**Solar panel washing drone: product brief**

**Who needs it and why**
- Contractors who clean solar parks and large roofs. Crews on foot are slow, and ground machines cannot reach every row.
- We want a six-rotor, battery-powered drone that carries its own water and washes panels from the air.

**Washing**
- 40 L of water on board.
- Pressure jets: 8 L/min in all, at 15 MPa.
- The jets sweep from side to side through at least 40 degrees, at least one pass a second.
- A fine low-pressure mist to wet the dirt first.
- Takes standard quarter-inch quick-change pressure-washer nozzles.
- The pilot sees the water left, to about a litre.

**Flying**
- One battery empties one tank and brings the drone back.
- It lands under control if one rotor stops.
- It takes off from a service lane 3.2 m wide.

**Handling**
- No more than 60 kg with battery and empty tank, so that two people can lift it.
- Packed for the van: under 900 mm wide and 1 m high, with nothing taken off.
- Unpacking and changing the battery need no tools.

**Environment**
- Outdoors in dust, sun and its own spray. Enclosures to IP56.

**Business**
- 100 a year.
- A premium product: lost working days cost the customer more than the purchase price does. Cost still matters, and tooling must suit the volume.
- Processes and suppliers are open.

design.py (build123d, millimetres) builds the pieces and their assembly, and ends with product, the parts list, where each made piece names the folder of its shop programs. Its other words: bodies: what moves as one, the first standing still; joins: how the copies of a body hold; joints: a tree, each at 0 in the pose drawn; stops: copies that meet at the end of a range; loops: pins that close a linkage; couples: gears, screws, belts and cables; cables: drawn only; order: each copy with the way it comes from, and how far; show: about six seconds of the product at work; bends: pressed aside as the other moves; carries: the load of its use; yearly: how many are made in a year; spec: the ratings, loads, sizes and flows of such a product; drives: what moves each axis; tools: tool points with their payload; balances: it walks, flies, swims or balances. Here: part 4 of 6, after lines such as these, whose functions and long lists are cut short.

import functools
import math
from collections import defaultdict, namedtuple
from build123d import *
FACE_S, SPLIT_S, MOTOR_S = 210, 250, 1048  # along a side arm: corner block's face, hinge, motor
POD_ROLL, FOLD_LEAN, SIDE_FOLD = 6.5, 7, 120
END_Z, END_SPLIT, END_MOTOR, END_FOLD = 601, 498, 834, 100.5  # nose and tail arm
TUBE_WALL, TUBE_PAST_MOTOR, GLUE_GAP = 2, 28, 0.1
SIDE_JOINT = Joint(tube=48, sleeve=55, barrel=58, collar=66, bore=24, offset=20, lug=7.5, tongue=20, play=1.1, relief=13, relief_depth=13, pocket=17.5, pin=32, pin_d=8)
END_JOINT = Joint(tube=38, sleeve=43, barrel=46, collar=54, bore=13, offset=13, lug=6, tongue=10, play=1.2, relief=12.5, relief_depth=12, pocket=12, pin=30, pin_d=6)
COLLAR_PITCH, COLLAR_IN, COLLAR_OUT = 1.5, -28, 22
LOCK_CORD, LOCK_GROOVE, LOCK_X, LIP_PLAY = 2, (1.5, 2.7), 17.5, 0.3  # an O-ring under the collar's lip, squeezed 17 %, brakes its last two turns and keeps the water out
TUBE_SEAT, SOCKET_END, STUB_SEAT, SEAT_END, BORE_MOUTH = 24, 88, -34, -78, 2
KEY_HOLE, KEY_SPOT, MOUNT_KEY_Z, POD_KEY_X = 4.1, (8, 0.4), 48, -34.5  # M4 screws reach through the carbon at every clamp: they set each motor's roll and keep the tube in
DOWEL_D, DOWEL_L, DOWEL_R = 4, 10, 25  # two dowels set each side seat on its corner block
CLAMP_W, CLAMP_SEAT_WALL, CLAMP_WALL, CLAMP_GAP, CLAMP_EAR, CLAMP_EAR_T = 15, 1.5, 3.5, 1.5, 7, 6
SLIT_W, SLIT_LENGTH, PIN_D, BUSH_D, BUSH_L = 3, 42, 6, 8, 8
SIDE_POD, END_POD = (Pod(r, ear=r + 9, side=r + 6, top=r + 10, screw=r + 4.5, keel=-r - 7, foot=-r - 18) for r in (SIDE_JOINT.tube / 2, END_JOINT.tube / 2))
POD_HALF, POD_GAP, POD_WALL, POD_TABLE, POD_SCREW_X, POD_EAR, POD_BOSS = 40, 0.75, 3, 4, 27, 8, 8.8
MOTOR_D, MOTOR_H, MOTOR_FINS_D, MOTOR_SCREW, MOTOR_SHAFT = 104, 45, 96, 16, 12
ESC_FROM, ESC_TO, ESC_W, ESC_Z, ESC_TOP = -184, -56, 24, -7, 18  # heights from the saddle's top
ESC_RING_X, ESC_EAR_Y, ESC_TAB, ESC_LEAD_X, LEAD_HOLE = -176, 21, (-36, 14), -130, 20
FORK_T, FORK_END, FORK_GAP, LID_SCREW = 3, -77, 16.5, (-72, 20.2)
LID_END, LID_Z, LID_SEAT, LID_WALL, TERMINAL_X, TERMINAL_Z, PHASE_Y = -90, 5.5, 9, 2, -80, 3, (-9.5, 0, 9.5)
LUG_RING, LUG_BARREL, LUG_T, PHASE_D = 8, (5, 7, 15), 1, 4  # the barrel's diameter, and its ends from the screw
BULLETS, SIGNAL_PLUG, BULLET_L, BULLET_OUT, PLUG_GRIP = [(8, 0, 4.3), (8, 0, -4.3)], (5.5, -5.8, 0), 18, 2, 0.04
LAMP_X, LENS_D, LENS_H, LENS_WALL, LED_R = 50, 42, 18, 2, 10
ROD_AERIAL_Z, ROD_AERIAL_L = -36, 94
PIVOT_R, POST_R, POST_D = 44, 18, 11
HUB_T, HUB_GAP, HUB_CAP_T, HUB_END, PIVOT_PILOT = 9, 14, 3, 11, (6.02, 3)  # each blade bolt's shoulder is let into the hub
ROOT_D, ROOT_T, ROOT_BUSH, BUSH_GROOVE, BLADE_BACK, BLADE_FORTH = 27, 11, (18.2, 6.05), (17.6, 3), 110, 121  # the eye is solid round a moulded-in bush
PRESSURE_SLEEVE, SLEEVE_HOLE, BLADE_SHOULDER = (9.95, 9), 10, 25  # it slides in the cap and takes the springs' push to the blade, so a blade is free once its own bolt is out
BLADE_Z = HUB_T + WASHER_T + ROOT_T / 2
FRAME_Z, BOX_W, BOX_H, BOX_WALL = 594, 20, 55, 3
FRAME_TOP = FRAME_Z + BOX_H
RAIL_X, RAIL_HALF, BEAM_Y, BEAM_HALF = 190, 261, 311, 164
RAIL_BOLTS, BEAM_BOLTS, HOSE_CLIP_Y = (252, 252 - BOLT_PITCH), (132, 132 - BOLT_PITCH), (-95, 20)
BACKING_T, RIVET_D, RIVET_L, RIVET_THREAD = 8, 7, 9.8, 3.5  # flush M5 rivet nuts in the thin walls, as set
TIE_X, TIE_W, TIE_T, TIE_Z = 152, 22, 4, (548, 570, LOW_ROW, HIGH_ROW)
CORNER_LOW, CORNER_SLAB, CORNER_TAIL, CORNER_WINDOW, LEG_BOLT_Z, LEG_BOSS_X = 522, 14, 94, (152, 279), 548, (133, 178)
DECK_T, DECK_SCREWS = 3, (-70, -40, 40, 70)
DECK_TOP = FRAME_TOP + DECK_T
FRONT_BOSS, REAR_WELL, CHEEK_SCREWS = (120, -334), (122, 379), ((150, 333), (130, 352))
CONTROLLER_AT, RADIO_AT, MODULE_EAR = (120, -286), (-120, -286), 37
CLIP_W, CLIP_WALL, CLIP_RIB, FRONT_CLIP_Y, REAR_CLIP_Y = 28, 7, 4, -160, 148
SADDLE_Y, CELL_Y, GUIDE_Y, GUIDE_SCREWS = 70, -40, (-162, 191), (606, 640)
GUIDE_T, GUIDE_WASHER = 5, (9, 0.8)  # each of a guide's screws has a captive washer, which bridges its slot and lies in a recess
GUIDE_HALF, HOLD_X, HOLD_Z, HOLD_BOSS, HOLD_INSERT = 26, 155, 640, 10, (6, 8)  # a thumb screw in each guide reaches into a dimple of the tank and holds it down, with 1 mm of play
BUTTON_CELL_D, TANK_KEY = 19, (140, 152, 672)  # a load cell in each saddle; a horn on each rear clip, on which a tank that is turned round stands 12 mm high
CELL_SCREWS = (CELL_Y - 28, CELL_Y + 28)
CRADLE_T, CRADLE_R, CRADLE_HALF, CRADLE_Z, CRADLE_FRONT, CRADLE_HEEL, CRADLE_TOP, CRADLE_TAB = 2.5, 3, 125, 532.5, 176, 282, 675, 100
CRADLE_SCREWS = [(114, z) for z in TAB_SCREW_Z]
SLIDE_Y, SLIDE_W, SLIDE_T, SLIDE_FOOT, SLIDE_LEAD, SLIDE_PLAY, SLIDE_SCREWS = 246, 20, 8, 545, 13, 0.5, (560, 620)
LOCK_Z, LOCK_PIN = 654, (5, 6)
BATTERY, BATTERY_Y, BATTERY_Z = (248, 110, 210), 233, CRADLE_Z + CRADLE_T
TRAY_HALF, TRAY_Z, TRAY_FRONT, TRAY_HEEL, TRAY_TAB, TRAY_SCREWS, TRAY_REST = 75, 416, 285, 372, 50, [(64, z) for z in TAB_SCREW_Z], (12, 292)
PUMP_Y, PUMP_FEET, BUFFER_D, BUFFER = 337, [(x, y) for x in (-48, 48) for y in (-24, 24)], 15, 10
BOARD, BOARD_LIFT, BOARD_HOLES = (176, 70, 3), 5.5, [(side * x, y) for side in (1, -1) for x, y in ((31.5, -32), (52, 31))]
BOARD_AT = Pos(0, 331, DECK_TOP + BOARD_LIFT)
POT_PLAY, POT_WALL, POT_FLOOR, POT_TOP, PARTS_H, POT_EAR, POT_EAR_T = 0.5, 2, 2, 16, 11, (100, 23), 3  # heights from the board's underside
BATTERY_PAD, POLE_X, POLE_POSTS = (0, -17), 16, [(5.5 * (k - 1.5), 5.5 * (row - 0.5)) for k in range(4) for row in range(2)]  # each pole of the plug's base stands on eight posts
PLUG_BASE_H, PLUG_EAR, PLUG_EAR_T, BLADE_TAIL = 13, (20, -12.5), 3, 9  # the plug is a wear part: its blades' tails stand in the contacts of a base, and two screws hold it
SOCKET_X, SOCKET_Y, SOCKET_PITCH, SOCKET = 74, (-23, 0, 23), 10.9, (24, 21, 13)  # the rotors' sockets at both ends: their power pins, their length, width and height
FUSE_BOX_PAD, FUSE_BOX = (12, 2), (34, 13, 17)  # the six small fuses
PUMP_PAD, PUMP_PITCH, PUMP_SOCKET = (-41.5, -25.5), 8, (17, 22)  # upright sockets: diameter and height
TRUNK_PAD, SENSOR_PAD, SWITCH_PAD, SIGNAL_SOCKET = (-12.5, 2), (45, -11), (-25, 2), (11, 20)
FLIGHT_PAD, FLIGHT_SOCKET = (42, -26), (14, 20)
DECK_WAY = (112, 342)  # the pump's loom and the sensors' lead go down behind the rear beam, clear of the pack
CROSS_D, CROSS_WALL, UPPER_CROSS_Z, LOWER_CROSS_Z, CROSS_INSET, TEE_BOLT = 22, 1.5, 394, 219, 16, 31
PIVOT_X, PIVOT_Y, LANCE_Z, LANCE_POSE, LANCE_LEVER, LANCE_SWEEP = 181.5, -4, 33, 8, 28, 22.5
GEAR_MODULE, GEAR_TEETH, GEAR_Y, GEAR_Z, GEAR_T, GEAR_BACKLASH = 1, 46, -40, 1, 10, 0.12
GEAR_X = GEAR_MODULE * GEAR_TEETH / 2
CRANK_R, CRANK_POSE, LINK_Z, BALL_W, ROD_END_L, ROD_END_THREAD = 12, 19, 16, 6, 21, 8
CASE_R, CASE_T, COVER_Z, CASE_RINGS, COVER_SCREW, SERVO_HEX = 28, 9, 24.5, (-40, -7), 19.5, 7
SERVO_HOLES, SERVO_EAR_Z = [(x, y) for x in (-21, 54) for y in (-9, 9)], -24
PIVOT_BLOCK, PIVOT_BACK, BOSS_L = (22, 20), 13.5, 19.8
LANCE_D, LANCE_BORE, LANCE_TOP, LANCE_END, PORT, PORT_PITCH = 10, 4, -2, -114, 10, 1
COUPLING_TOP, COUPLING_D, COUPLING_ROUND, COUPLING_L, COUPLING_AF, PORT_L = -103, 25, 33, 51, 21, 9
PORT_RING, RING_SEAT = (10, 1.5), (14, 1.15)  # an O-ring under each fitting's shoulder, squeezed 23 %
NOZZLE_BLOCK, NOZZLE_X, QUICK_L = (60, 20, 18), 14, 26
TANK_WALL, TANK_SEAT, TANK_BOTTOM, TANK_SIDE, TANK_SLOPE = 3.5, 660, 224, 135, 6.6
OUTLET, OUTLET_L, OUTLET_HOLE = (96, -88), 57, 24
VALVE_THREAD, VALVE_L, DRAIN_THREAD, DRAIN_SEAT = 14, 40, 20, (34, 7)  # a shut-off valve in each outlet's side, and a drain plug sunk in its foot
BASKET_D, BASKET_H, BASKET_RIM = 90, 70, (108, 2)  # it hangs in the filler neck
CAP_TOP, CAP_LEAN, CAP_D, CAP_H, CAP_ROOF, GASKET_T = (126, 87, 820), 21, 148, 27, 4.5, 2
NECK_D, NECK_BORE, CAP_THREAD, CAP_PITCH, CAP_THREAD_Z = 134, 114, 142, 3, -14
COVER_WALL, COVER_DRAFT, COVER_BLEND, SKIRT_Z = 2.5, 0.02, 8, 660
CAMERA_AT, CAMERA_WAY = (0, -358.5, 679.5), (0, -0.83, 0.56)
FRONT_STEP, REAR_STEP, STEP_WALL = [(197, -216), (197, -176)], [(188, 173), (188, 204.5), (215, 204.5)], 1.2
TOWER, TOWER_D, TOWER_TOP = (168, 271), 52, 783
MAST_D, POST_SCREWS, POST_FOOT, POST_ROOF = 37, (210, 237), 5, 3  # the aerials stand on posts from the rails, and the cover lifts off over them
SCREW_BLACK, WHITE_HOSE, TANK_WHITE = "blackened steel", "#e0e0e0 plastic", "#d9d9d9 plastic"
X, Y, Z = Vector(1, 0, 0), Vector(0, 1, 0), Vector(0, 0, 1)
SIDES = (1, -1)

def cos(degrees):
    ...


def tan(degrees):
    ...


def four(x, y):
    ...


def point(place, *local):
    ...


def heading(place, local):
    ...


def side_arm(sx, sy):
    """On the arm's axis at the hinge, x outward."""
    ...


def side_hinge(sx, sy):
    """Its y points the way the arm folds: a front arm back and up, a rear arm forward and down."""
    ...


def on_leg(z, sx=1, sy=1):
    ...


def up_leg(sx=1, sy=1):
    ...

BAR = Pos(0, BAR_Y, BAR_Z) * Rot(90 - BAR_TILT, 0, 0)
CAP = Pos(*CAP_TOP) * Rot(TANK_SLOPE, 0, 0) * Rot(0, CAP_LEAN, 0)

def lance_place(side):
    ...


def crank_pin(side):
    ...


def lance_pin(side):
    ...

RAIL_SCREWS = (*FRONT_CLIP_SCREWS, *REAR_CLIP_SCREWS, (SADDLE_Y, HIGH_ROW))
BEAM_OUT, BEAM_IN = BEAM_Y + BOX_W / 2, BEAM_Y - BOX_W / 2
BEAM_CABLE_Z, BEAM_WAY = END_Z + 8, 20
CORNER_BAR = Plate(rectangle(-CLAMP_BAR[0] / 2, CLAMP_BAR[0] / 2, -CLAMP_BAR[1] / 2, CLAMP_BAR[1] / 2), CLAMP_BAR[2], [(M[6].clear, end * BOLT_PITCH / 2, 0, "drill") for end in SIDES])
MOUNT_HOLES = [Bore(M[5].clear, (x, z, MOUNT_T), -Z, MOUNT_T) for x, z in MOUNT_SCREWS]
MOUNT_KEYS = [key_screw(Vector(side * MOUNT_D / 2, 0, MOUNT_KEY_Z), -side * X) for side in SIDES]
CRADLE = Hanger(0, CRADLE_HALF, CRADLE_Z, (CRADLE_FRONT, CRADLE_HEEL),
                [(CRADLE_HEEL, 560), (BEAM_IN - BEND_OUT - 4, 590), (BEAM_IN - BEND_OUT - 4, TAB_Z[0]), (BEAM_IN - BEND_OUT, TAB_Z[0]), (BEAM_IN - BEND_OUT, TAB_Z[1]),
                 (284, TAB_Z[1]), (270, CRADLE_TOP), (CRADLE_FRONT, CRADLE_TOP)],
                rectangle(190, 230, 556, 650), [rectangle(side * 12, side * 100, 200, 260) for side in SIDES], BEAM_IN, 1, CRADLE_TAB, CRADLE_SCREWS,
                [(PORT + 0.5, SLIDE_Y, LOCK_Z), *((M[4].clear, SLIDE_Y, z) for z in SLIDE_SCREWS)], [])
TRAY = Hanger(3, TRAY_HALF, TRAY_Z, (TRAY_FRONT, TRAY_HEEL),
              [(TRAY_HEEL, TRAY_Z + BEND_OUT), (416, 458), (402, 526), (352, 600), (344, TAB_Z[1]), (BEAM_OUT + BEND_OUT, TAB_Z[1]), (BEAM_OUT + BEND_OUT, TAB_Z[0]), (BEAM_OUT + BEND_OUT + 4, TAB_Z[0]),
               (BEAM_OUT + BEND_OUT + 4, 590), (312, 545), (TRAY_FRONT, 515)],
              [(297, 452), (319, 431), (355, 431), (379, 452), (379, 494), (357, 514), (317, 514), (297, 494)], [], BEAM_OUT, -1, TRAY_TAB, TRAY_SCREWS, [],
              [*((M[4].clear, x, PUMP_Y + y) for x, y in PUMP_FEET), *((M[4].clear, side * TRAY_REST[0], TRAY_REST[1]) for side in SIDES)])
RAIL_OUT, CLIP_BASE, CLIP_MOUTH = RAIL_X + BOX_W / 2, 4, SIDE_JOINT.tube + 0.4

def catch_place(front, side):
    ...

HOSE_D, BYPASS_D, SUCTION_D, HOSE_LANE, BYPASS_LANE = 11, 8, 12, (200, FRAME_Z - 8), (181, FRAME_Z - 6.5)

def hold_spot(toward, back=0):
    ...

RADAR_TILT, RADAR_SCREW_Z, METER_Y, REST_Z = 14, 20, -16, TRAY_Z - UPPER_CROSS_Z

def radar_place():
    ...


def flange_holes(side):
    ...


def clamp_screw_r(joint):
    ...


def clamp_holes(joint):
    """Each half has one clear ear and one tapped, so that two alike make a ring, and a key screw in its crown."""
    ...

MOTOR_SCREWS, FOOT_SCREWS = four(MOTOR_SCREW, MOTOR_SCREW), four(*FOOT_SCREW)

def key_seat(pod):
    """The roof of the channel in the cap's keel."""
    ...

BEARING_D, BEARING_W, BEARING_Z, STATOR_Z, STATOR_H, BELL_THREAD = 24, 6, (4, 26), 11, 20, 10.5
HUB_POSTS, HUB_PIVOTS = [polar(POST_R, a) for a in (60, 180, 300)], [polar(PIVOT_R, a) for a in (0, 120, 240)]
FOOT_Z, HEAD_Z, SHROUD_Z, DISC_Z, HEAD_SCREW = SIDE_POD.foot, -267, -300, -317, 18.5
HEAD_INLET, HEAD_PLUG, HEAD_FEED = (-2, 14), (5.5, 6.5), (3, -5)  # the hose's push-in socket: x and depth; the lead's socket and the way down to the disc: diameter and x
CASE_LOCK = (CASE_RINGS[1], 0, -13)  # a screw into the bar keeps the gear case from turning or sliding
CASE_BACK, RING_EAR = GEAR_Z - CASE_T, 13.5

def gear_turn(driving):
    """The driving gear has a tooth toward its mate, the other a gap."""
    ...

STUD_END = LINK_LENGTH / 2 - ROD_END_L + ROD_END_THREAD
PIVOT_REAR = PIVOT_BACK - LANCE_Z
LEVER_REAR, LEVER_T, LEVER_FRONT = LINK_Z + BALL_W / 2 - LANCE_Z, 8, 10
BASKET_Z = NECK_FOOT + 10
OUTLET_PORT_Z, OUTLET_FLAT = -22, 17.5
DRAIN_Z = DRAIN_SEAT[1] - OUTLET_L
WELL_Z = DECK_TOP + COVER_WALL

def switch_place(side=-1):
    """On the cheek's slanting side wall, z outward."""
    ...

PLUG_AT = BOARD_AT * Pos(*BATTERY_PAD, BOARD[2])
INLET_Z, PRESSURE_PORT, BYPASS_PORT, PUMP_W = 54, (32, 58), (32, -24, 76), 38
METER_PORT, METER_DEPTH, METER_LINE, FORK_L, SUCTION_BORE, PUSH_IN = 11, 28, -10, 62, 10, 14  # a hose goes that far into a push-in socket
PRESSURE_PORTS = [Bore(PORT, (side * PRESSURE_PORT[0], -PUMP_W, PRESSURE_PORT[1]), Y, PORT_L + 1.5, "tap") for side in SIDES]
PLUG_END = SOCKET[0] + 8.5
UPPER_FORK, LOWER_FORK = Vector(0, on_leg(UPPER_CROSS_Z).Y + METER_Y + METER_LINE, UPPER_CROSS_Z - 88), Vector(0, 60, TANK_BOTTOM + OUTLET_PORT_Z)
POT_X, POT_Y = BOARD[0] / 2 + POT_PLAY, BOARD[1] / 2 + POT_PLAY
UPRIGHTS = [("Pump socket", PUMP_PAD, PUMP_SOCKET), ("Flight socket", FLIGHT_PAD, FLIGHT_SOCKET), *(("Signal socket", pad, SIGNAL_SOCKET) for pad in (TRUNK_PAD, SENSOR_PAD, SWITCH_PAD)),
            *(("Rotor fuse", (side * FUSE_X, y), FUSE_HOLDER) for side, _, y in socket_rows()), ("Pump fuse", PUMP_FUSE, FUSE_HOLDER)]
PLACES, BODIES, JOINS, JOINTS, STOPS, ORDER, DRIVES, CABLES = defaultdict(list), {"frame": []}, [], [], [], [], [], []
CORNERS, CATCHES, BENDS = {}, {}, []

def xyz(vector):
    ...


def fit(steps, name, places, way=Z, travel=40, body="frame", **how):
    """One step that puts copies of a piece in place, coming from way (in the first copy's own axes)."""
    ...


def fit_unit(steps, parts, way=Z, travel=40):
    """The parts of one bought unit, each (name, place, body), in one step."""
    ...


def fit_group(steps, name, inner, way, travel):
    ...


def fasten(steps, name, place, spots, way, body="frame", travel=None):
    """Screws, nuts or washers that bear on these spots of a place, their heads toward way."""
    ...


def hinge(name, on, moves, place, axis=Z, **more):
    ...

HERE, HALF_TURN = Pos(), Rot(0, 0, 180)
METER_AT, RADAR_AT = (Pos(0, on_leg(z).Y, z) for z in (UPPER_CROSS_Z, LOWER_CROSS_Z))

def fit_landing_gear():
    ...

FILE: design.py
def fit_frame():
    for sy, turn in ((1, HERE), (-1, HALF_TURN)):
        for sx in SIDES:
            CORNERS[sx, sy] = fit(ORDER, "Corner block A" if sx == sy else "Corner block B", turn, heading(turn, up_leg(sx, sy)), 70)
            bolt = on_leg(LEG_BOLT_Z, sx, sy)
            fasten(ORDER, "Screw M5x45", HERE, [(sx * LEG_BOSS_X[1], bolt.Y, bolt.Z)], sx * X)
    rails = {1: fit(ORDER, "Left rail", HERE), -1: fit(ORDER, "Right rail", HERE)}
    rear, front = fit(ORDER, "Cross beam", [HERE, HALF_TURN])
    for side in SIDES:
        JOINS.extend([nut, rails[side], "crimp"] for nut in fasten(ORDER, "Rivet nut M5", HERE, [(side * RAIL_OUT, y, z) for y, z in RAIL_SCREWS], side * X))
        for hanger in (TRAY, CRADLE):
            JOINS.extend([nut, rear, "crimp"] for nut in fasten(ORDER, "Rivet nut M5", HERE, [(side * x, hanger.face, z) for x, z in hanger.screws], -hanger.toward * Y))
        for end in SIDES:
            for x, y, outward in ((RAIL_X, sum(RAIL_BOLTS) / 2, end * Y), (sum(BEAM_BOLTS) / 2, BEAM_Y, side * X)):
                fit(ORDER, "Clamp bar", Plane((side * x, end * y, FRAME_Z + BOX_WALL), x_dir=outward, z_dir=Z).location, X, 72)
    for beam, y, way in ((rear, BEAM_OUT, Y), (front, -BEAM_OUT, -Y), (front, -BEAM_IN, Y)):
        JOINS.append([fasten(ORDER, "Large cable bush", HERE, [(0, y, BEAM_CABLE_Z)], way), beam, "glue"])
    bolts = [*((RAIL_X, y) for y in RAIL_BOLTS), *((x, BEAM_Y) for x in BEAM_BOLTS)]
    fasten(ORDER, "Screw M6x16", HERE, [(sx * x, sy * y, FRAME_Z + BOX_WALL + CORNER_BAR.t) for sx in SIDES for sy in SIDES for x, y in bolts], Z, travel=70)
    JOINS.append([fasten(ORDER, "Small cable bush", HERE, [(-BEAM_BOLTS[0], BEAM_Y, FRAME_TOP)], Z), rear, "glue"])
    for sx in SIDES:
        for sy in SIDES:
            tie = Plane((sx * TIE_X, sy * BEAM_OUT, 0), x_dir=-sy * X, z_dir=sy * Y).location
            JOINS.append([fit(ORDER, "Beam plug", tie * Pos(0, 0, -BOX_WALL), -sx * sy * X, 25), rear if sy > 0 else front, "glue"])
            fit(ORDER, "Beam tie", tie, Z, 10)
            fasten(ORDER, "Button screw M5x14", tie, [(0, z, TIE_T) for z in TIE_Z], Z)
    for side, word in ((1, "Left"), (-1, "Right")):
        turn = HERE if side > 0 else HALF_TURN
        for which in ("front", "rear"):
            clip = fit(ORDER, f"{word} {which} clip", HERE, side * X)
            CATCHES[side, which] = fit(ORDER, "Catch", catch_place(which == "front", side), Z if which == "rear" else -Z, CLIP_W + 1)
            JOINS.append([CATCHES[side, which], clip, "glue"])
        saddle = fit(ORDER, "Tank saddle", Pos(side * RAIL_X, SADDLE_Y, FRAME_Z) * turn, X)
        JOINS.append([fit(ORDER, "Button load cell", Pos(side * RAIL_X, SADDLE_Y, FRAME_TOP), Z, 15), saddle, "glue"])
        fasten(ORDER, "Button screw M5x14", HERE, [(side * (RAIL_OUT + CLIP_BASE), y, z) for y, z in RAIL_SCREWS], side * X)
        for y, toward in zip(GUIDE_Y, (side, -side)):
            place = Pos(side * (RAIL_X - BOX_W / 2), y, 0) * turn
            guide = fit(ORDER, "Tank guide A" if toward > 0 else "Tank guide B", place, -X)
            for z, way in zip(GUIDE_SCREWS, (-Z, Z)):  # in behind the horn, from below and from above
                seat = place * Plane((GUIDE_WASHER[1] - GUIDE_T, 0, z), z_dir=-X).location
                fit(ORDER, "Washer screw M3x8", seat, path=[xyz(heading(seat, 12 * Z)), xyz(60 * way)])
            JOINS.append([fasten(ORDER, "Insert M5", place, [hold_spot(toward)], toward * Y), guide, "press"])  # knurled and set hot
        for y in HOSE_CLIP_Y:
            fit(ORDER, "Hose clip", Pos(0, y, 0) * turn, -Z)
        fasten(ORDER, "Button screw M3x20", HERE, [(side * RAIL_X, y, FRAME_Z - 16) for y in HOSE_CLIP_Y], -Z)
        fit(ORDER, "Load cell", Pos(side * RAIL_X, CELL_Y, FRAME_TOP))
        fasten(ORDER, "Button screw M3x6", HERE, [(side * RAIL_X, y, FRAME_TOP + 3) for y in CELL_SCREWS], Z)


PUMP_AT = Pos(0, PUMP_Y, TRAY_Z + CRADLE_T + BUFFER)
SOCKETS = {name: BOARD_AT * Pos(side * SOCKET_X, y, BOARD[2]) * Rot(0, 0, 90 - 90 * side)
           for side, names in ((1, ("nose", "rear left", "front left")), (-1, ("tail", "rear right", "front right"))) for name, y in zip(names, SOCKET_Y)}
HUB_AT, FRONT_RADAR_AT = Pos(-112, -281, FRAME_TOP) * Rot(180, 0, 0), Pos(-80, -BEAM_OUT, 622) * Rot(90, 0, 0)
SCALE_AT = Pos(112, -281, FRAME_TOP) * Rot(180, 0, 0)


def fit_inside():
    pump = []
    fit_unit(pump, [("Pump", PUMP_AT, "frame"), ("Pump head", PUMP_AT, "frame")])
    for port in PRESSURE_PORTS:
        fasten(pump, "Port ring", PUMP_AT, [Vector(port.at) + Y * RING_SEAT[1] / 2], -Y)
        fasten(pump, "Hose tail", PUMP_AT, [port.at], -Y)
    fit(pump, "Rubber buffer", [PUMP_AT * Pos(x, y, -BUFFER) for x, y in PUMP_FEET], -Z, 12)
    fit(pump, "Left pump bracket", HERE, X, 90)
    fit(pump, "Right pump bracket", HERE, -X, 140)
    fasten(pump, "Button screw M4x6", HERE, [(x, PUMP_Y + y, TRAY_Z) for x, y in PUMP_FEET], -Z)
    fit_group(ORDER, "pump", pump, Y, 60)
    fasten(ORDER, "Screw M5x12", HERE, [(side * x, BEAM_OUT + CRADLE_T, z) for side in SIDES for x, z in TRAY_SCREWS], Y, travel=30)
    fasten(ORDER, "Tapping screw 3.9x13", HERE, [(side * TRAY_REST[0], TRAY_REST[1], TRAY_Z + CRADLE_T) for side in SIDES], Z, travel=250)
    steps = []
    fit(steps, "Cradle", HERE)
    for side in SIDES:
        guide = Plane((side * (CRADLE_HALF - SLIDE_T), SLIDE_Y, 0), x_dir=side * Y, z_dir=side * X).location
        fit(steps, "Battery guide", guide, -Z, 20)
        fasten(steps, "Button screw M4x8", guide, [(0, z, SLIDE_T + CRADLE_T) for z in SLIDE_SCREWS], Z)
    fit_group(ORDER, "cradle", steps, Z, 130)
    fasten(ORDER, "Screw M5x12", HERE, [(side * x, BEAM_IN - CRADLE_T, z) for side in SIDES for x, z in CRADLE_SCREWS], -Y)
    deck = fit(ORDER, "Front deck", HERE)
    steps = []
    rear_deck = fit(steps, "Rear deck", HERE)
    JOINS.extend([nut, rear_deck, "press"] for nut in fasten(steps, "Clinch nut M4", HERE, [(side * REAR_WELL[0], REAR_WELL[1], FRAME_TOP) for side in SIDES], -Z))
    JOINS.extend([bush, rear_deck, "glue"] for bush in fasten(steps, "Large cable bush", HERE, [(side * DECK_WAY[0], DECK_WAY[1], DECK_TOP) for side in SIDES], Z))
    fit_group(ORDER, "rear deck", steps, Z, 40)
    fasten(ORDER, "Button screw M3x6", HERE, [(x, end * BEAM_Y, DECK_TOP) for x in DECK_SCREWS for end in SIDES], Z)
    for name, (x, y) in (("Flight controller", CONTROLLER_AT), ("Radio", RADIO_AT)):
        fit(ORDER, name, Pos(x, y, DECK_TOP))
        fasten(ORDER, "Screw M3x6", HERE, [(x + end * MODULE_EAR, y, DECK_TOP + 2.5) for end in SIDES], Z)
    for name, place in (("CAN hub", HUB_AT), ("Weighing module", SCALE_AT)):  # these and the front radar sit on adhesive foam tape
        JOINS.append([fit(ORDER, name, place, -Y, 50), deck, "glue"])
    JOINS.append([fit(ORDER, "Front radar", FRONT_RADAR_AT), "Cross beam-2", "glue"])
    parts, module = [], []
    board = fit(parts, "Power board", BOARD_AT)
    sockets = fit(parts, "Power socket", list(SOCKETS.values()))
    uprights = [fit(parts, name, BOARD_AT * Pos(*pad, BOARD[2])) for name, pad, *_ in (*UPRIGHTS, ("Fuse box", FUSE_BOX_PAD), ("Plug base", BATTERY_PAD))]
    JOINS.extend([part, board, "solder"] for part in (*sockets, *uprights))
    dams = [fit(parts, "End dam", BOARD_AT * Plane((side * POT_X, 0, 0), x_dir=side * Y, z_dir=side * X).location, Z, 10) for side in SIDES]
    tray = fit(module, "Power tray", BOARD_AT)
    fit_group(module, "power board", parts, Z, 80)
    JOINS.extend([dam, tray, "glue"] for dam in dams)  # on a bead of sealant round the notch
    potting = fit(module, "Potting", BOARD_AT, in_place="poured")
    JOINS.extend([potting, other, "glue"] for other in (tray, board))
    fit_unit(module, [("Battery plug", PLUG_AT, "frame"), *(("Plug blade", PLUG_AT * Pos(side * POLE_X, 0, 0), "frame") for side in SIDES)])
    fasten(module, "Button screw M3x8", PLUG_AT, [(side * PLUG_EAR[0], PLUG_EAR[1], PLUG_BASE_H + PLUG_EAR_T) for side in SIDES], Z)
    fit_group(ORDER, "power module", module, Z, 40)
    fasten(ORDER, "Button screw M3x6", BOARD_AT, [(x, y, POT_EAR_T - BOARD_LIFT) for x, y in four(*POT_EAR)], Z, travel=30)
    JOINS.extend([fit(ORDER, "Lead plug", place, X, 16), socket, "press"] for place, socket in zip(SOCKETS.values(), sockets))  # they latch


def fit_battery():
    battery = fit(ORDER, "Battery", Pos(0, BATTERY_Y, BATTERY_Z), Z, 190)
    JOINS.append([battery, "Cradle-1", "rests"])
    for side in SIDES:
        fasten(ORDER, "Index plunger", HERE, [(side * (CRADLE_HALF + CRADLE_T), SLIDE_Y, LOCK_Z)], side * X, travel=18)


Arm = namedtuple("Arm", "name joint sizes hinge pod hand sx sy")


def arm_at(name, sx, sy, hand):
    if sx:
        return Arm(name, SIDE_JOINT, SIDE_POD, side_hinge(sx, sy), side_arm(sx, sy) * Pos(MOTOR_S - SPLIT_S, 0, 0) * Rot(sx * sy * POD_ROLL, 0, 0), hand, sx, sy)
    split_at = Pos(0, sy * END_SPLIT, END_Z) * Rot(0, 0, sy * 90)
    return Arm(name, END_JOINT, END_POD, split_at * Rot(-90, 0, 0), split_at * Pos(END_MOTOR - END_SPLIT, 0, 0), hand, sx, sy)


ARMS = [arm_at("nose", 0, -1, -1), arm_at("front left", 1, -1, -1), arm_at("rear left", 1, 1, 1), arm_at("tail", 0, 1, 1), arm_at("rear right", -1, 1, -1), arm_at("front right", -1, -1, 1)]
COLLAR_TRAVEL = SOCKET_END - CLAMP_W - COLLAR_OUT
BLADES_TOGETHER, BLADES_ASIDE, HALF_FOLD = (0, -BLADE_BACK, BLADE_BACK), (-65, 40, 40), 64


def unlocked(name, blades=(), fold=None):
    return {f"{name} lock.slide": COLLAR_TRAVEL, **{f"{name} blade {k + 1}": turn for k, turn in enumerate(blades)}, **({f"{name} fold": fold} if fold else {})}


def before_folding(arm):
    """A rear arm folds half way, then the front arm passes over it into its clip, then the rear arm goes home."""
    if not arm.sx:
        return {**unlocked(arm.name), f"{arm.name} rotor": 180}
    side = "left" if arm.sx > 0 else "right"
    other = unlocked(f"front {side}", BLADES_TOGETHER, SIDE_FOLD) if arm.sy > 0 else unlocked(f"rear {side}", [arm.sx * turn for turn in BLADES_ASIDE], HALF_FOLD)
    return other | unlocked(arm.name, BLADES_TOGETHER)


def fit_clamp(arm, x, socket, tube, body):
    size = "Side" if arm.sx else "End"
    ring = arm.hinge * Plane((x, 0, 0), x_dir=Z if arm.sx else Y, z_dir=X).location
    halves = [fit(ORDER, f"{size} clamp half", ring * turn, Y, 35, body) for turn in (HERE, HALF_TURN)]
    JOINS.extend([half, socket, "clamp"] for half in halves)
    for turn in (HERE, HALF_TURN):
        fasten(ORDER, "Screw M3x12", ring * turn, [(clamp_screw_r(arm.joint), CLAMP_GAP / 2 + CLAMP_EAR_T, CLAMP_W / 2)], Y, body)
        fasten(ORDER, "Button screw M4x8", ring * turn, [clamp_holes(arm.joint)[-1].at], Y, body)
    JOINS.append([socket, tube, "clamp"])
    return halves[0]


def fit_fold(arm):
    joint, body, size = arm.joint, f"{arm.name} arm", "Side" if arm.sx else "End"
    if arm.sx:
        dowels = fasten(ORDER, "Dowel", side_arm(arm.sx, arm.sy), [(FACE_S - SPLIT_S - DOWEL_L / 2 - 0.5, 0, end * DOWEL_R) for end in SIDES], X)
        JOINS.extend([dowel, CORNERS[arm.sx, arm.sy], "press"] for dowel in dowels)
        seat = fit(ORDER, "Left hinge seat" if arm.sx > 0 else "Right hinge seat", arm.hinge, X)
        fasten(ORDER, "Screw M5x12", arm.hinge, [hole.at for hole in flange_holes(arm.sx)], X)
    else:
        mount_at = Plane((0, arm.sy * BEAM_OUT, END_Z), x_dir=-arm.sy * X, z_dir=arm.sy * Y).location
        mount = fit(ORDER, "Stub mount", mount_at)
        backing = fit(ORDER, "Backing plate", mount_at * Pos(0, 0, -BOX_W - BACKING_T), -Z, 10)
        if arm.name == "nose":
            JOINS.append([fit(ORDER, "Lead bush", mount_at * Pos(0, BEAM_CABLE_Z - END_Z, -BOX_W - BACKING_T), -Z, 10), backing, "glue"])
        fasten(ORDER, "Screw M5x35", mount_at, [hole.at for hole in MOUNT_HOLES], Z)
        stub = fit(ORDER, "Stub tube", arm.hinge * Pos(STUB_SEAT, 0, 0), X, 60)
        for _, key in MOUNT_KEYS:
            fasten(ORDER, "Button screw M4x6", mount_at, [key.at], -key.way)
        seat = fit(ORDER, "End hinge seat", arm.hinge, X, 50)
        JOINS.append([stub, mount, "glue"])
        fit_clamp(arm, SEAT_END, seat, stub, "frame")
    knuckle, steps = arm.hinge * Pos(0, joint.offset, 0), []
    socket = fit(steps, f"{size} hinge socket", arm.hinge, X, body=body)
    if arm.sx:
        for end in SIDES:
            JOINS.append([fasten(steps, "Flanged bush", knuckle, [(0, 0, end * joint.tongue / 2)], end * Z, body, 30), socket, "press"])
    else:
        JOINS.append([fit(steps, "Hinge bush", knuckle * Pos(0, 0, -BUSH_L / 2), Z, 30, body), socket, "press"])
    fit(steps, f"{size} lock ring", arm.hinge * Pos(LOCK_X + LOCK_GROOVE[1] / 2, 0, 0) * Rot(0, 90, 0), body=body, in_place="opened")
    if not arm.sx:
        for end in SIDES:
            JOINS.append([fasten(steps, "Fold washer", knuckle, [(0, 0, end * joint.tongue / 2)], end * Z, body, 30), socket, "glue"])
    fit_group(ORDER, f"{arm.name} socket", steps, heading(arm.hinge, X), 30)
    JOINS.append([fit(ORDER, f"{size} hinge pin", knuckle * Pos(0, 0, -joint.pin / 2), Z, 45), seat, "press"])  # its knurl bites into the lug, and the collar covers both ends
    collar = fit(ORDER, f"{size} lock collar", arm.hinge, X, 120, f"{arm.name} collar")
    tube = fit(ORDER, f"{arm.name.capitalize() if arm.sx else size} arm tube", arm.pod * Pos(TUBE_PAST_MOTOR, 0, 0), X, 70, body)
    clamp = fit_clamp(arm, SOCKET_END - CLAMP_W, socket, tube, body)
    fold = hinge(f"{arm.name} fold", "frame", body, knuckle, range=[0, SIDE_FOLD if arm.sx else END_FOLD], holds_by=[collar, seat], after=before_folding(arm))
    stop = seat if not arm.sx else f"{'Left' if arm.sx > 0 else 'Right'} {'front' if arm.sy > 0 else 'rear'} clip-1"
    STOPS.append({"joint": fold["name"], "at": fold["range"][1], "between": [tube if arm.sx else socket, stop]})
    if arm.sx:
        BENDS.append([CATCHES[arm.sx, "front" if arm.sy > 0 else "rear"], tube])
    # The collar turns and slides freely on the socket, between its shoulder and the clamp. Over the last seven turns to the shoulder it runs on the seat's thread
    lock = hinge(f"{arm.name} lock", body, f"{arm.name} collar", arm.hinge, X, type="turn-slide", range=[0, COLLAR_TRAVEL], holds_by=[collar, seat])
    STOPS.extend({"joint": lock["name"] + ".slide", "at": at, "between": [collar, end]} for at, end in zip(lock["range"], (socket, clamp)))
    return tube


def loom_z(arm):
    """The loom's height in the tube before it turns up to the controller."""
    return arm.sizes.top + ESC_Z - 28


def fit_controller(arm):
    """After the motor, and all from above."""
    table, body, steps = arm.pod * Pos(0, 0, arm.sizes.top), f"{arm.name} arm", []
    controller = fit(steps, "Speed controller", table, body=body)
    for name, plugs in (("Bullet plug", BULLETS), ("Signal plug", [SIGNAL_PLUG])):
        for _, x, y in plugs:
            JOINS.append([fit(steps, name, table * Pos(ESC_LEAD_X + x, y, ESC_Z), -Z, 22, body), controller, "press"])
    fit_group(ORDER, f"{arm.name} controller", steps, heading(table, Z), 40)
    fasten(ORDER, "Tapping screw 2.9x9.5", table, [(ESC_RING_X, side * ESC_EAR_Y, ESC_Z + 3) for side in SIDES], Z, body, 40)
    fit(ORDER, "Phase lug", [table * Pos(TERMINAL_X, y, TERMINAL_Z) for y in PHASE_Y], Z, 25, body)
    fasten(ORDER, "Button screw M4x6", table, [(TERMINAL_X, y, TERMINAL_Z + LUG_T) for y in PHASE_Y], Z, body, 30)
    fit(ORDER, "Terminal lid", table, Z, 25, body)
    fasten(ORDER, "Screw M3x10", table, [(LID_SCREW[0], side * LID_SCREW[1], LID_SEAT) for side in SIDES], Z, body, 30)

def fit_pod(arm, tube):
    pod, sizes, body, rotor, size = arm.pod, arm.sizes, f"{arm.name} arm", f"{arm.name} rotor", "Side" if arm.sx else "End"
    ring = fit(ORDER, f"{size} controller ring", pod * Pos(ESC_RING_X, 0, 0), X, 230, body)
    JOINS.append([fit(ORDER, "Lead bush", pod * Pos(ESC_LEAD_X, 0, sizes.r + 1.3 - BACKING_T), Z, 10, body), tube, "glue"])
    top, table, lamp = [], pod * Pos(0, 0, sizes.top), []
    saddle = fit(top, f"{size} pod saddle", pod, body=body)
    fit(top, "Controller fork", table, body=body)
    fasten(top, "Button screw M3x6", table, [(ESC_TAB[0], side * ESC_TAB[1], FORK_T) for side in SIDES], Z, body)
    base, _, _, _, bell, _, _ = fit_unit(top, [("Motor base", table, body), ("Motor stator", table, body), *(("Motor bearing", table * Pos(0, 0, z), body) for z in BEARING_Z),
                                                 ("Motor bell", table, rotor), ("Motor magnets", table, rotor), ("Motor shaft", table, rotor)])
    fasten(top, "Screw M4x10", table, [(x, y, -POD_TABLE) for x, y in MOTOR_SCREWS], -Z, body, 40)
    fit_group(ORDER, f"{arm.name} pod", top, heading(pod, Z), 40)
    holder, outward = fit(lamp, f"{size} lamp holder", pod, body=body), pod * Pos(LAMP_X - 3, 0, 0) * Rot(0, 90, 0)
    JOINS.extend([fit(lamp, name, outward, body=body), holder, "glue"] for name in ("Lamp board", "Lamp lens"))
    fit_group(ORDER, f"{arm.name} lamp", lamp, heading(pod, X), 20)
    cap = fit(ORDER, f"{size} pod cap", pod, -Z, body=body)
    fasten(ORDER, "Screw M4x16", pod, [(x, y, -POD_GAP - POD_EAR) for x, y in four(POD_SCREW_X, sizes.screw)], -Z, body, 50)
    fasten(ORDER, "Button screw M4x6", pod, [(POD_KEY_X, 0, key_seat(sizes))], -Z, body, 30)
    fasten(ORDER, "Tapping screw 2.9x9.5", pod, [(-POD_KEY_X, 0, key_seat(sizes))], -Z, body, 30)
    JOINS.extend([half, gripped, "clamp"] for half in (saddle, cap) for gripped in (tube, holder))
    fit_controller(arm)
    if arm.sx and arm.sy > 0:
        JOINS.append([fit(ORDER, "Rod aerial", pod * Pos(ESC_RING_X, 0, ROD_AERIAL_Z), -Z, 15, body), ring, "glue"])
    hinge(rotor, body, rotor, pod, arm.hand * Z)
    DRIVES.append({"joint": rotor, "by": [base, bell], "rated": 7, "peak": 12, "speed": 23400})  # 152 N at 2,900 rpm and 6.6 N m holds the full drone; 276 N at 3,900 rpm
    if arm.sx and arm.sy < 0:
        disc = f"{arm.name} disc"
        JOINS.append([fit(ORDER, "Stalk liner", pod * Pos(0, 0, FOOT_Z), -Z, 25, body), cap, "glue"])
        fit(ORDER, "Stalk", pod, -Z, body=body)
        fasten(ORDER, "Screw M4x10", pod, [(x, y, FOOT_Z - 5) for x, y in FOOT_SCREWS], -Z, body)
        head = []  # hose and lead are drawn out of the stalk by their slack, and plugged in before the head goes up
        motor, _, spinner = fit_unit(head, [("Spray head motor", pod, body), ("Spray head shroud", pod, body), ("Spray disc", pod, disc)], -Z)
        JOINS.append([fit(head, "Spray head plug", pod * Plane((HEAD_PLUG[1], 0, HEAD_Z), z_dir=-Z).location, -Z, 22, body), motor, "press"])
        fit_group(ORDER, f"{arm.name} spray head", head, heading(pod, -Z), 40)
        fasten(ORDER, "Screw M3x8", pod, [(0, side * HEAD_SCREW, HEAD_Z + 4) for side in SIDES], Z, body, 40)
        hinge(disc, body, disc, pod * Pos(0, 0, DISC_Z))
        DRIVES.append({"joint": disc, "by": [motor, spinner], "rated": 0.03, "peak": 0.06, "speed": 96000})


def fit_propeller(arm):
    """Built on the bench: the three sleeves on their bolts centre the cap, and nothing is clamped until a bolt's shoulder seats. Then it goes on the motor as one."""
    rotor, hub_at, propeller = f"{arm.name} rotor", arm.pod * Pos(0, 0, arm.sizes.top + MOTOR_H), []
    fit(propeller, "Hub", hub_at, body=rotor)
    fasten(propeller, "Nylon washer", hub_at, [(x, y, HUB_T) for x, y in HUB_PIVOTS], Z, rotor)
    pivots, bushes = [hub_at * Rot(0, 0, 120 * k) * Pos(PIVOT_R, 0, BLADE_Z) for k in range(3)], []
    for k, pivot in enumerate(pivots):
        steps, body = [], f"{arm.name} blade {k + 1}"
        bushes.append(fit(steps, "Blade bush", pivot, body=body))
        JOINS.append([fit(steps, "Anticlockwise blade" if arm.hand > 0 else "Clockwise blade", pivot, body=body), bushes[-1], "overmould"])
        fit_group(propeller, body, steps, heading(pivot, Z), 40)
    root_top, bolt_seat = BLADE_Z + ROOT_T / 2, HUB_T - PIVOT_PILOT[1]
    fit(propeller, "Hub cap", hub_at * Pos(0, 0, HUB_T + HUB_GAP), body=rotor)
    sleeves = fasten(propeller, "Pressure sleeve", hub_at, [(x, y, root_top) for x, y in HUB_PIVOTS], Z, rotor)
    fasten(propeller, "Disc springs", hub_at, [(x, y, (root_top + PRESSURE_SLEEVE[1] + bolt_seat + BLADE_SHOULDER) / 2) for x, y in HUB_PIVOTS], Z, rotor)
    fasten(propeller, "Blade bolt", hub_at, [(x, y, bolt_seat) for x, y in HUB_PIVOTS], Z, rotor, 36)
    fit_group(ORDER, f"{arm.name} propeller", propeller, heading(hub_at, Z), 20)
    fasten(ORDER, "Screw M4x35", hub_at, [(x, y, HUB_T + HUB_GAP + HUB_CAP_T) for x, y in HUB_POSTS], Z, rotor)
    for k, pivot in enumerate(pivots):
        hinge(f"{arm.name} blade {k + 1}", rotor, f"{arm.name} blade {k + 1}", pivot, range=sorted([-arm.hand * BLADE_BACK, arm.hand * BLADE_FORTH]), holds_by=[sleeves[k], bushes[k]])


LOOPS, COUPLES = [], []


def fit_lance_drive():
    servo_at, idler_at = BAR * Pos(-GEAR_X, GEAR_Y, 0), BAR * Pos(GEAR_X, GEAR_Y, 0)
    fasten(ORDER, "Tapping screw 2.9x13", BAR, [(x, RING_EAR, 5) for x in CASE_RINGS], Z)
    fasten(ORDER, "Tapping screw 2.9x9.5", BAR, [CASE_LOCK], -Z)
    JOINS.append([fit(ORDER, "Insert M4", idler_at * Pos(0, 0, GEAR_Z - 0.1), Z, 15), "Gear case-1", "press"])  # knurled and set hot
    case, output = fit_unit(ORDER, [("Servo", servo_at, "frame"), ("Servo output", servo_at, "drive gear")], -Z, 30)
    fasten(ORDER, "Tapping screw 3.9x13", servo_at, [(x, y, SERVO_EAR_Z) for x, y in SERVO_HOLES], -Z)
    driver = fit(ORDER, "Drive gear", servo_at * Pos(0, 0, GEAR_Z), body="drive gear")
    fasten(ORDER, "Flanged screw M4x8", servo_at, [(0, 0, GEAR_Z + GEAR_T - 3)], Z, "drive gear")
    idler = fit(ORDER, "Idler gear", idler_at * Pos(0, 0, GEAR_Z) * Rot(0, 0, gear_turn(False)), body="idler gear")
    fit(ORDER, "Idler bolt", idler_at * Pos(0, 0, GEAR_Z - 0.1), Z, 25)
    hinge("sweep", "frame", "drive gear", servo_at, -Z, range=[-44, 82])
    hinge("idler", "frame", "idler gear", idler_at)
    COUPLES.append({"follows": "idler", "drive": "sweep", "ratio": 1, "between": [idler, driver]})
    DRIVES.append({"joint": "sweep", "by": [case, output], "rated": 0.6, "peak": 0.6, "speed": 400})  # as limited, so that a jammed lance can't bend its link
    for side, word, gear in ((1, "left", "idler gear"), (-1, "right", "drive gear")):
        at, lance, link, steps = BAR * lance_place(side), f"{word} lance", f"{word} link", []
        down = at * Rot(-90, 0, 0)
        for z, way in ((PIVOT_BACK - 6.1, Z), (PIVOT_BACK - 0.1 - BOSS_L, -Z)):
            JOINS.append([fit(ORDER, "Pivot bush", BAR * Pos(side * PIVOT_X, PIVOT_Y, z), way, 12), f"{word.title()} bar clamp-1", "glue"])
        fit(steps, "Pivot block", at, body=lance)
        fit(steps, "Port ring", down * Pos(0, 0, (PIVOT_BLOCK[1] - RING_SEAT[1]) / 2), Z, 12, lance)
        fit(steps, "Hose tail", down * Pos(0, 0, PIVOT_BLOCK[1] / 2), Z, 12, lance)
        # Anaerobic sealant seals and locks both threads of the lance, with its nozzles across, and the plug of the cross drilling
        fit(steps, "Lance", down * Pos(0, 0, LANCE_END), -Z, 15, lance)
        lever_at = at * Pos(0, -LANCE_LEVER, 0)
        fit(steps, "Link collar", lever_at, -Y, 100, lance)
        fit(steps, "Set screw M4x5", lever_at * Pos(0, 0, LEVER_FRONT), Z, 10, lance)
        fit(steps, "Coupling", down * Pos(0, 0, COUPLING_TOP), -Z, 15, lance)
        block_at = down * Pos(0, 0, COUPLING_TOP - COUPLING_L)
        fit(steps, "Port ring", block_at * Pos(0, 0, -RING_SEAT[1] / 2), -Z, 12, lance)
        fit(steps, "Nozzle block", block_at, -Z, 12, lance)
        fasten(steps, "Set screw M5x6", block_at, [(NOZZLE_BLOCK[0] / 2, 0, -NOZZLE_BLOCK[1] / 2)], X, lance)
        for end in SIDES:
            fit(steps, "Port ring", block_at * Pos(end * NOZZLE_X, 0, RING_SEAT[1] / 2 - NOZZLE_BLOCK[1]), -Z, 12, lance)
            fit_unit(steps, [(name, block_at * Pos(end * NOZZLE_X, 0, -NOZZLE_BLOCK[1]), lance) for name in ("Quick socket", "Fan nozzle")], -Z, 12)
        fit_group(ORDER, lance, steps, heading(BAR, Z), 30)
        fasten(ORDER, "Lance bolt", at, [(0, 0, PIVOT_REAR)], -Z, lance, 35)
        pins, steps = (crank_pin(side), lance_pin(side)), []
        along = (pins[1] - pins[0]).normalized()
        fit(ORDER, "Crank spacer", BAR * Pos(pins[0].X, pins[0].Y, GEAR_Z + GEAR_T), body=gear)
        middle = BAR * Plane((pins[0] + pins[1]) / 2, z_dir=along).location
        fit(steps, "Link sleeve", middle, body=link)
        for end in SIDES:
            fasten(steps, "Link stud", middle, [(0, 0, end * STUD_END)], end * Z, link)
        for pin, way, carrier in ((pins[0], along, gear), (pins[1], -along, lance)):
            eye = BAR * Plane(pin, x_dir=way.cross(Z), z_dir=-way).location
            fit_unit(steps, [("Rod end", eye, link), ("Rod end ball", eye, carrier)], Z, 12)
        fit_group(ORDER, link, steps, heading(BAR, -Y), 60)
        fasten(ORDER, "Button screw M3x16", BAR, [pins[0] + Z * (BALL_W / 2)], Z, gear)
        fasten(ORDER, "Button screw M3x12", BAR, [pins[1] - Z * (BALL_W / 2)], -Z, lance)
        hinge(lance, "frame", lance, at)
        hinge(link, gear, link, BAR * Pos(pins[0]))
        LOOPS.append({"between": [link, lance], "at": xyz(point(BAR, *pins[1])), "axis": xyz(heading(BAR, Z))})
    fit(ORDER, "Gear cover", BAR)
    fasten(ORDER, "Tapping screw 2.9x16", BAR, [(0, GEAR_Y + end * COVER_SCREW, CASE_BACK) for end in SIDES], -Z)


def outlet_place(side):
    return Pos(side * OUTLET[0], OUTLET[1], TANK_BOTTOM)


def fit_tank_and_covers():
    steps = []
    tank = fit(steps, "Tank", HERE)
    JOINS.append([fit(steps, "Filler neck", CAP, Z, 10), tank, "weld"])  # spin welded, like the outlets
    for side in SIDES:
        JOINS.append([fit(steps, "Outlet", outlet_place(side), -Z, 10), tank, "weld"])
        fit(steps, "Tank valve", outlet_place(side) * Plane((0, OUTLET_FLAT, OUTLET_PORT_Z), x_dir=-Z, z_dir=Y).location, Z, 14)
        fasten(steps, "Drain plug", outlet_place(side), [(0, 0, DRAIN_Z)], -Z, travel=22)
    fit_group(ORDER, "tank", steps, Z, 520)
    JOINS.extend([tank, f"{seat}-{k}", "rests"] for seat in ("Button load cell", "Load cell") for k in (1, 2))
    for y, toward in zip(GUIDE_Y, SIDES):
        fasten(ORDER, "Thumb screw M5x20", HERE, [(side * HOLD_X, y + hold_spot(toward, HOLD_BOSS).Y, HOLD_Z) for side in SIDES], -toward * Y, travel=21)
    JOINS.append([fit(ORDER, "Filler basket", CAP * Pos(0, 0, BASKET_Z), Z, BASKET_H + 20), "Filler neck-1", "rests"])
    steps = []
    cap = fit(steps, "Filler cap", CAP, body="cap")
    JOINS.append([fit(steps, "Cap gasket", CAP * Pos(0, 0, -CAP_ROOF - GASKET_T), -Z, 30, "cap"), cap, "press"])
    JOINS.append([fit(steps, "Vent valve", CAP * Pos(0, 0, -CAP_ROOF), -Z, 30, "cap"), cap, "press"])
    fit_group(ORDER, "cap", steps, heading(CAP, Z), 30)
    hinge("filler cap", "frame", "cap", CAP, type="screw", pitch=CAP_PITCH, range=[0, 1800], comes_out=True)
    for side, word in ((1, "Left"), (-1, "Right")):
        if side > 0:
            fit(ORDER, "Left tail cheek", HERE, X, 90)
        else:
            steps = []
            fit(steps, "Right tail cheek", HERE)
            fit(steps, "Main switch", switch_place(), Z, 30)
            fasten(steps, "Switch nut", switch_place(), [(0, 0, -COVER_WALL)], -Z, travel=24)
            fit_group(ORDER, "right cheek", steps, -X, 90)
        fasten(ORDER, "Tapping screw 2.9x9.5", HERE, [(side * x, y, DECK_TOP) for x, y in CHEEK_SCREWS], Z)
        steps, top = [], Pos(side * TOWER[0], TOWER[1], TOWER_TOP)
        fit(steps, f"{word} mast post", HERE)
        fit(steps, "Thin nut M12", top * Plane((0, 0, -POST_ROOF), x_dir=Y, z_dir=-Z).location, X, 30)
        fit(steps, "Mast aerial", top, Z, 15)
        fit_group(ORDER, f"{word.lower()} mast", steps, Z, 40)
        fasten(ORDER, "Screw M3x8", HERE, [(side * RAIL_X, y, FRAME_TOP + POST_FOOT) for y in POST_SCREWS], Z)
    steps = []
    cover = fit(steps, "Front cover", HERE)
    ribs = fit(steps, "Front rib", [HERE, Pos(0, FRONT_STEP[0][1] + FRONT_STEP[1][1], 0) * HALF_TURN], -Z, 40)
    bosses = fit(steps, "Cover boss", [HERE, Pos(-2 * FRONT_BOSS[0], 0, 0)], -Z, 30)
    JOINS.extend([part, cover, "glue"] for part in (*ribs, *bosses))
    JOINS.append([fit(steps, "Camera", Plane(CAMERA_AT, z_dir=CAMERA_WAY).location, -Z, 8), cover, "glue"])
    fit_group(ORDER, "front cover", steps, Z, 140)
    fasten(ORDER, "Tapping screw 3.9x16", HERE, [(side * FRONT_BOSS[0], FRONT_BOSS[1], FRAME_TOP) for side in SIDES], -Z, travel=100)
    steps = []
    cover = fit(steps, "Rear cover", HERE)
    JOINS.extend([fit(steps, f"{word} rear rib", HERE, -Z, 100), cover, "glue"] for word in ("Left", "Right"))
    fit_group(ORDER, "rear cover", steps, Z, 230)  # it comes off by hand, to change the battery, and carries no lead
    fasten(ORDER, "Thumb screw M4x10", HERE, [(side * REAR_WELL[0], REAR_WELL[1], WELL_Z) for side in SIDES], Z)


fit_landing_gear()
fit_frame()
fit_inside()
for each in ARMS:
    fit_pod(each, fit_fold(each))
fit_lance_drive()
fit_battery()
fit_tank_and_covers()
for each in ARMS:
    fit_propeller(each)


# ======== Cables and hoses
def lay(d, finish, *corners):
    """Runs from corner to corner and rounds each to three diameters. A name says which body carries the corners after it."""
    body, spots = "frame", []
    for corner in corners:
        if isinstance(corner, str):
            body = corner
        else:
            spots.append((body, Vector(corner)))
    ways = [(b - a).normalized() for (_, a), (_, b) in zip(spots, spots[1:])]
    through = [(*spots[0], ways[0])]
    for (body, corner), before, after in zip(spots[1:], ways, ways[1:]):
        radius, half = 3.1 * d, before.get_angle(after) / 2
        if half < 2:
            through.append((body, corner, after))
            continue
        crown = corner + (after - before).normalized() * radius * (1 / cos(half) - 1)
        through += [(body, corner - before * radius * tan(half), before), *[(body, crown, (before + after).normalized())] * (half > 20), (body, corner + after * radius * tan(half), after)]
    through.append((*spots[-1], ways[-1]))
    CABLES.append({"d": d, "finish": finish, "through": [[body, xyz(spot), xyz(way)] for body, spot, way in through]})


def on_side(side, *corners):
    return [(side * x, y, z) for x, y, z in corners]


def on(place, *corners):
    return [point(place, *corner) for corner in corners]


def through_hinge(arm, z, y=0, swing=None):
    """Along an arm's bore, which is open across the hinge. Beyond it the cable lies in waves, whose slack it draws on as the arm folds: 50 mm in a side arm, 30 in an end arm."""
    level = side_arm(arm.sx, arm.sy) if arm.sx else arm.hinge * Rot(90, 0, 0)
    if swing:  # over the loom
        waves = [(x, swing * (-1) ** k, SLACK_HIGH) for k, x in enumerate(range(120, 540, 46))]
    elif arm.sx:
        waves = [(x, SLACK_SWING * (-1) ** k, z) for k, x in enumerate(range(120, 520, 55))]
    else:
        waves = [(64, SLACK_SWING - 1, z), (108, -SLACK_SWING - 2, z), (152, SLACK_SWING - 4, z - 6)]
    return [point(level, -24, y, z), f"{arm.name} arm", *on(level, (32, y, z), *waves)]


def arm_root(arm, z, back, y=0):
    return point(side_arm(arm.sx, arm.sy), -back, y, z)


SHEATH = "black rubber"
LOOM_D, TRUNK_D, FLIGHT_D, LEAD_D, COAX_D = 8, 6, 5, 4, 3
LANE_X, LOOM_LANE, FLIGHT_LANE, TRUNK_LANE, MAST_LANE, ROD_LANE = RAIL_X - 2.5, 641.5, 633.2, 625, 616, 611
SLACK_SWING, SLACK_HIGH, LAST_WAVE = 18, 12, -230


def out_of(pad, socket, rise):
    """The top of an upright socket, and the corner over it."""
    return on(BOARD_AT, (*pad, BOARD[2] + socket[1]), (*pad, BOARD[2] + socket[1] + rise))


def lay_arm(arm):
    side, pod, under = arm.sx, arm.pod, arm.sizes.top + ESC_Z
    start = point(SOCKETS[arm.name], PLUG_END, 0, SOCKET[2] / 2)
    if arm.name == "nose":
        way = [(122, 306, 665), (152, 294, 660), (LANE_X, 280, TRUNK_LANE), (LANE_X, -292, TRUNK_LANE), (120, -288, 606), (0, -273, BEAM_CABLE_Z), (0, -335, BEAM_CABLE_Z - 1), (16, -390, END_Z), (-16.5, -436, END_Z)]
    elif arm.name == "tail":
        way = [(-BEAM_BOLTS[0], BEAM_Y, 666), (-BEAM_BOLTS[0], BEAM_Y + 2.5, 614.5), (-102, BEAM_Y + 2.5, 616),
               (-74, BEAM_Y - 2.5, 619), (2.5, BEAM_Y - 2.8, 610.5), (2, 345, BEAM_CABLE_Z - 2), (-16, 390, END_Z), (16.5, 436, END_Z)]
    elif arm.sy > 0:
        way = [*on_side(side, (156, 331, 669), (152, 276, 672)), arm_root(arm, 3, 80)]
    else:
        way = [*on_side(side, (148, 352, 665), (178, 305, 662), (LANE_X, 272, LOOM_LANE), (LANE_X, -288, LOOM_LANE), (122, -276, 622)), arm_root(arm, 5, 106)]
    lay(LOOM_D, SHEATH, start, *way, *through_hinge(arm, 5 if side else 0), *on(pod, *[(LAST_WAVE, 0, loom_z(arm))] * bool(side), (ESC_LEAD_X, 0, loom_z(arm)), (ESC_LEAD_X, 0, under - BULLET_OUT)))
    body = f"{arm.name} arm"
    for y in PHASE_Y:
        lay(PHASE_D, SHEATH, body, *on(pod, *((x, y, arm.sizes.top + LID_Z) for x in (TERMINAL_X + LUG_BARREL[2], 0.3 - math.sqrt((MOTOR_FINS_D / 2) ** 2 - y ** 2)))))
    lay(COAX_D, SHEATH, body, *on(pod, (ESC_LEAD_X + 6.5, 0, under), (ESC_LEAD_X + 6.5, 0, 5), (10, 0, 12), (26, 0, 0), (LAMP_X - 3, 0, 0)))
    if side and arm.sy < 0:
        feed = {-1: [(-104, -272, 635), (-104, -272, 612), (-104, -258, 575)], 1: [(-85, -276, 638), (-40, -266, 626), (60, -262, 612), (104, -258, 575)]}[side]
        lay(LEAD_D, SHEATH, *feed, arm_root(arm, 0, 100, -7), *through_hinge(arm, 0, -7, -14),
            *on(pod, (ESC_LEAD_X - 40, 11, 9), (ESC_LEAD_X + 10, 11, 6), (-30, 9, 4), (4.2, 0, 3), (4.2, 0, HEAD_Z + 24), (HEAD_PLUG[1], 0, HEAD_Z + 12), (HEAD_PLUG[1], 0, HEAD_Z + BULLET_OUT)))
        # The spray head's hose rises close beside the rear leg, inboard of the folded rear arm and its collar
        lay(BYPASS_D, WHITE_HOSE, point(PUMP_AT, side * BYPASS_PORT[0], *BYPASS_PORT[1:]),
            *on_side(side, (32, 301, 550), (100, 300, 543), (184, 330, 495), (211, 256, 520), (203, 229, 563), (BYPASS_LANE[0], 150, BYPASS_LANE[1]),
            (BYPASS_LANE[0], -125, BYPASS_LANE[1]), (122, -190, 565)), arm_root(arm, -5, 112), *through_hinge(arm, -5), *on(pod, (LAST_WAVE - 5, 0, -14), (ESC_LEAD_X - 35, 0, -14), (HEAD_INLET[0], 0, 3), (HEAD_INLET[0], 0, HEAD_Z - HEAD_INLET[1])))
    if side and arm.sy > 0:
        feed = {-1: [(-152, -276, 660), (-173, -276, 660), (-179, -270, 640), (-180, -272, ROD_LANE), (-LANE_X, -255, ROD_LANE)],
                1: [(-88, -276, 658), (-60, -276, 658), (-50, -288, 621), (60, -289, 620), (150, -297, 614), (LANE_X, -284, ROD_LANE)]}[side]
        lay(COAX_D, SHEATH, *feed, *on_side(side, (LANE_X, 284, ROD_LANE), (159, 283, ROD_LANE)), arm_root(arm, -6, 67, 6 * side),
            *through_hinge(arm, -5), *on(pod, (ESC_RING_X, 0, -10), (ESC_RING_X, 0, ROD_AERIAL_Z + 8)))


def lay_body():
    way_x, way_y = DECK_WAY
    lay(LOOM_D, SHEATH, *out_of(PUMP_PAD, PUMP_SOCKET, 27), (-way_x, way_y - 2, 709), point(PUMP_AT, -way_x, way_y - 2 - PUMP_Y, 80))
    lay(COAX_D, SHEATH, *out_of(SWITCH_PAD, SIGNAL_SOCKET, 14), (-45, 335, 694), (-100, 322, 694), (-150, 312, 688), (-166, 296, 676), (-164, 293, 648), point(switch_place(), 0, 0, -37), point(switch_place(), 0, 0, -24))
    lay(FLIGHT_D, SHEATH, *out_of(FLIGHT_PAD, FLIGHT_SOCKET, 17), (112, 304, 698), (163, 300, 690), (169, 298, 662), (LANE_X - 1, 274, FLIGHT_LANE),
        (LANE_X - 1, 240, FLIGHT_LANE), (LANE_X - 1, -270, FLIGHT_LANE), (181, -298, FLIGHT_LANE), (178, -297, 666), (152, -294, 666))
    lay(TRUNK_D, SHEATH, *out_of(TRUNK_PAD, SIGNAL_SOCKET, 21), (-52, 337, 701), (-112, 308, 700), (-140, 284, 655), (-LANE_X, 276, TRUNK_LANE),
        (-LANE_X, 240, TRUNK_LANE), (-LANE_X, -294, TRUNK_LANE), (-162, -294, 643), (-139, -294, 643))
    lay(LEAD_D, SHEATH, (-85, -284, 642), (45, -284, 642), (62, -294, 655), (88, -296, 656))
    lay(LEAD_D, SHEATH, (-85, -268, 637), (-58, -268, 629), (-56, -268, 660), (-88, -268, 656))
    lay(LEAD_D, SHEATH, (-95, -285, 635), (-92, -285, 588), (-80, -328, 587), (-80, -328, 600))
    camera = Vector(CAMERA_AT) - Vector(CAMERA_WAY).normalized() * 15
    lay(COAX_D, SHEATH, (-100, -308, 660), (-100, -330, 660), (0, -326, 660), camera)
    servo = point(BAR, -GEAR_X - 16.5, GEAR_Y, -55)
    lay(LEAD_D, SHEATH, (-125, -268, 635), (-108, -262, 570), (-125, -235, 512), *(on_leg(z, -1, -1) + Vector(x, y, 0) for x, y, z in ((7, 15, 480), (13, 22, 410), (13, 22, 370), (7, 15, 330), (9, 14, 262))),
        *on(BAR, (-150, 0, -14), (-85, -4, -12), (-62, GEAR_Y, -55)), servo)
    lay(LEAD_D, SHEATH, (-85, -290, 638), (85, -290, 638))
    lay(COAX_D, SHEATH, (-88, -301, 657), (88, -301, 657))
    for side in SIDES:  # each load cell has its own lead and channel
        for k, start in enumerate(([(RAIL_X - 5, CELL_Y - 21, 655), (RAIL_X - 5, -90, 652)],
                                   [(RAIL_X, SADDLE_Y - BUTTON_CELL_D / 2, 653.5), (RAIL_X, 40, 653.5), (RAIL_OUT + 1.5, 10, 652), (RAIL_OUT + 1.5, -85, 652), (RAIL_X - 1, -115, 652)])):
            turn_in = [(RAIL_X - 5 + 4 * k, -240 - 6 * k, 653), (160, -246 - 5 * k, 648)]
            end = [(122 + 8 * k, -246 - 5 * k, 643), (122 + 8 * k, -263, 643)] if side > 0 else [(-120, -246 - 5 * k, 643), (102 - 8 * k, -246 - 5 * k, 643), (102 - 8 * k, -263, 643)]
            lay(COAX_D, SHEATH, *on_side(side, *start, *turn_in), *end)
    for side, end in ((1, [(LANE_X, -262, MAST_LANE), (196, -271, 620), (196, -271, 660), (152, -282, 660)]), (-1, [(-LANE_X, -280, MAST_LANE), (-100, -296, 600), (45, -276, 628), (62, -276, 658), (88, -276, 658)])):
        lay(COAX_D, SHEATH, *on_side(side, (*TOWER, TOWER_TOP - 12), (*TOWER, 685), (172, 270, 660), (172, 272, MAST_LANE + 2), (LANE_X, 268, MAST_LANE), (LANE_X, 245, MAST_LANE)), *end)
    meter = on_leg(UPPER_CROSS_Z).Y + METER_Y - METER_DEPTH / 2
    lay(LEAD_D, SHEATH, *out_of(SENSOR_PAD, SIGNAL_SOCKET, 16), (way_x, way_y, 696), (way_x, way_y, 480), (100, meter + 4, 425), (60, meter, 400), (25, meter, 400))
    lay(LEAD_D, SHEATH, (-25, meter, 400), (-140, 258, 392), on_leg(350, -1) + Vector(10, -12, 0), on_leg(255, -1) + Vector(10, -12, 0), (-160, 324, 232), (-70, 324, 216), (-56, 324, 186), (-38, 324, 186))
    lay(COAX_D, SHEATH, point(RADAR_AT, 0, 15, -33), point(RADAR_AT, 0, 46, -46), point(RADAR_AT * radar_place(), 0, 8, -31))


def lay_hoses(side):
    inlet = point(PUMP_AT, side * METER_PORT, -PUMP_W, INLET_Z)
    lay(SUCTION_D, SHEATH, *on(outlet_place(side), (0, OUTLET_FLAT + VALVE_L, OUTLET_PORT_Z), (0, 92, OUTLET_PORT_Z)), LOWER_FORK + Vector(side * METER_PORT, -34, 0), LOWER_FORK + X * side * METER_PORT)
    lay(SUCTION_D, WHITE_HOSE, (inlet.X, UPPER_FORK.Y, UPPER_CROSS_Z + 44), (inlet.X, UPPER_FORK.Y, inlet.Z), inlet)
    lance = BAR * lance_place(side)
    lay(HOSE_D, WHITE_HOSE, point(PUMP_AT, side * PRESSURE_PORT[0], -PUMP_W - 8, PRESSURE_PORT[1]),
        *on_side(side, (32, 266, 487), (108, 224, 513), (165, 150, 555), (HOSE_LANE[0], 62, HOSE_LANE[1]), (HOSE_LANE[0], -115, HOSE_LANE[1]), (192, -165, 568), (199, -230, 515), (207, -296, 455)),
        f"{'left' if side > 0 else 'right'} lance", *on(lance, (0, 50, 0), (0, PIVOT_BLOCK[1] / 2 + 8, 0)))


for each in ARMS:
    lay_arm(each)
lay_body()
for each in SIDES:
    lay_hoses(each)
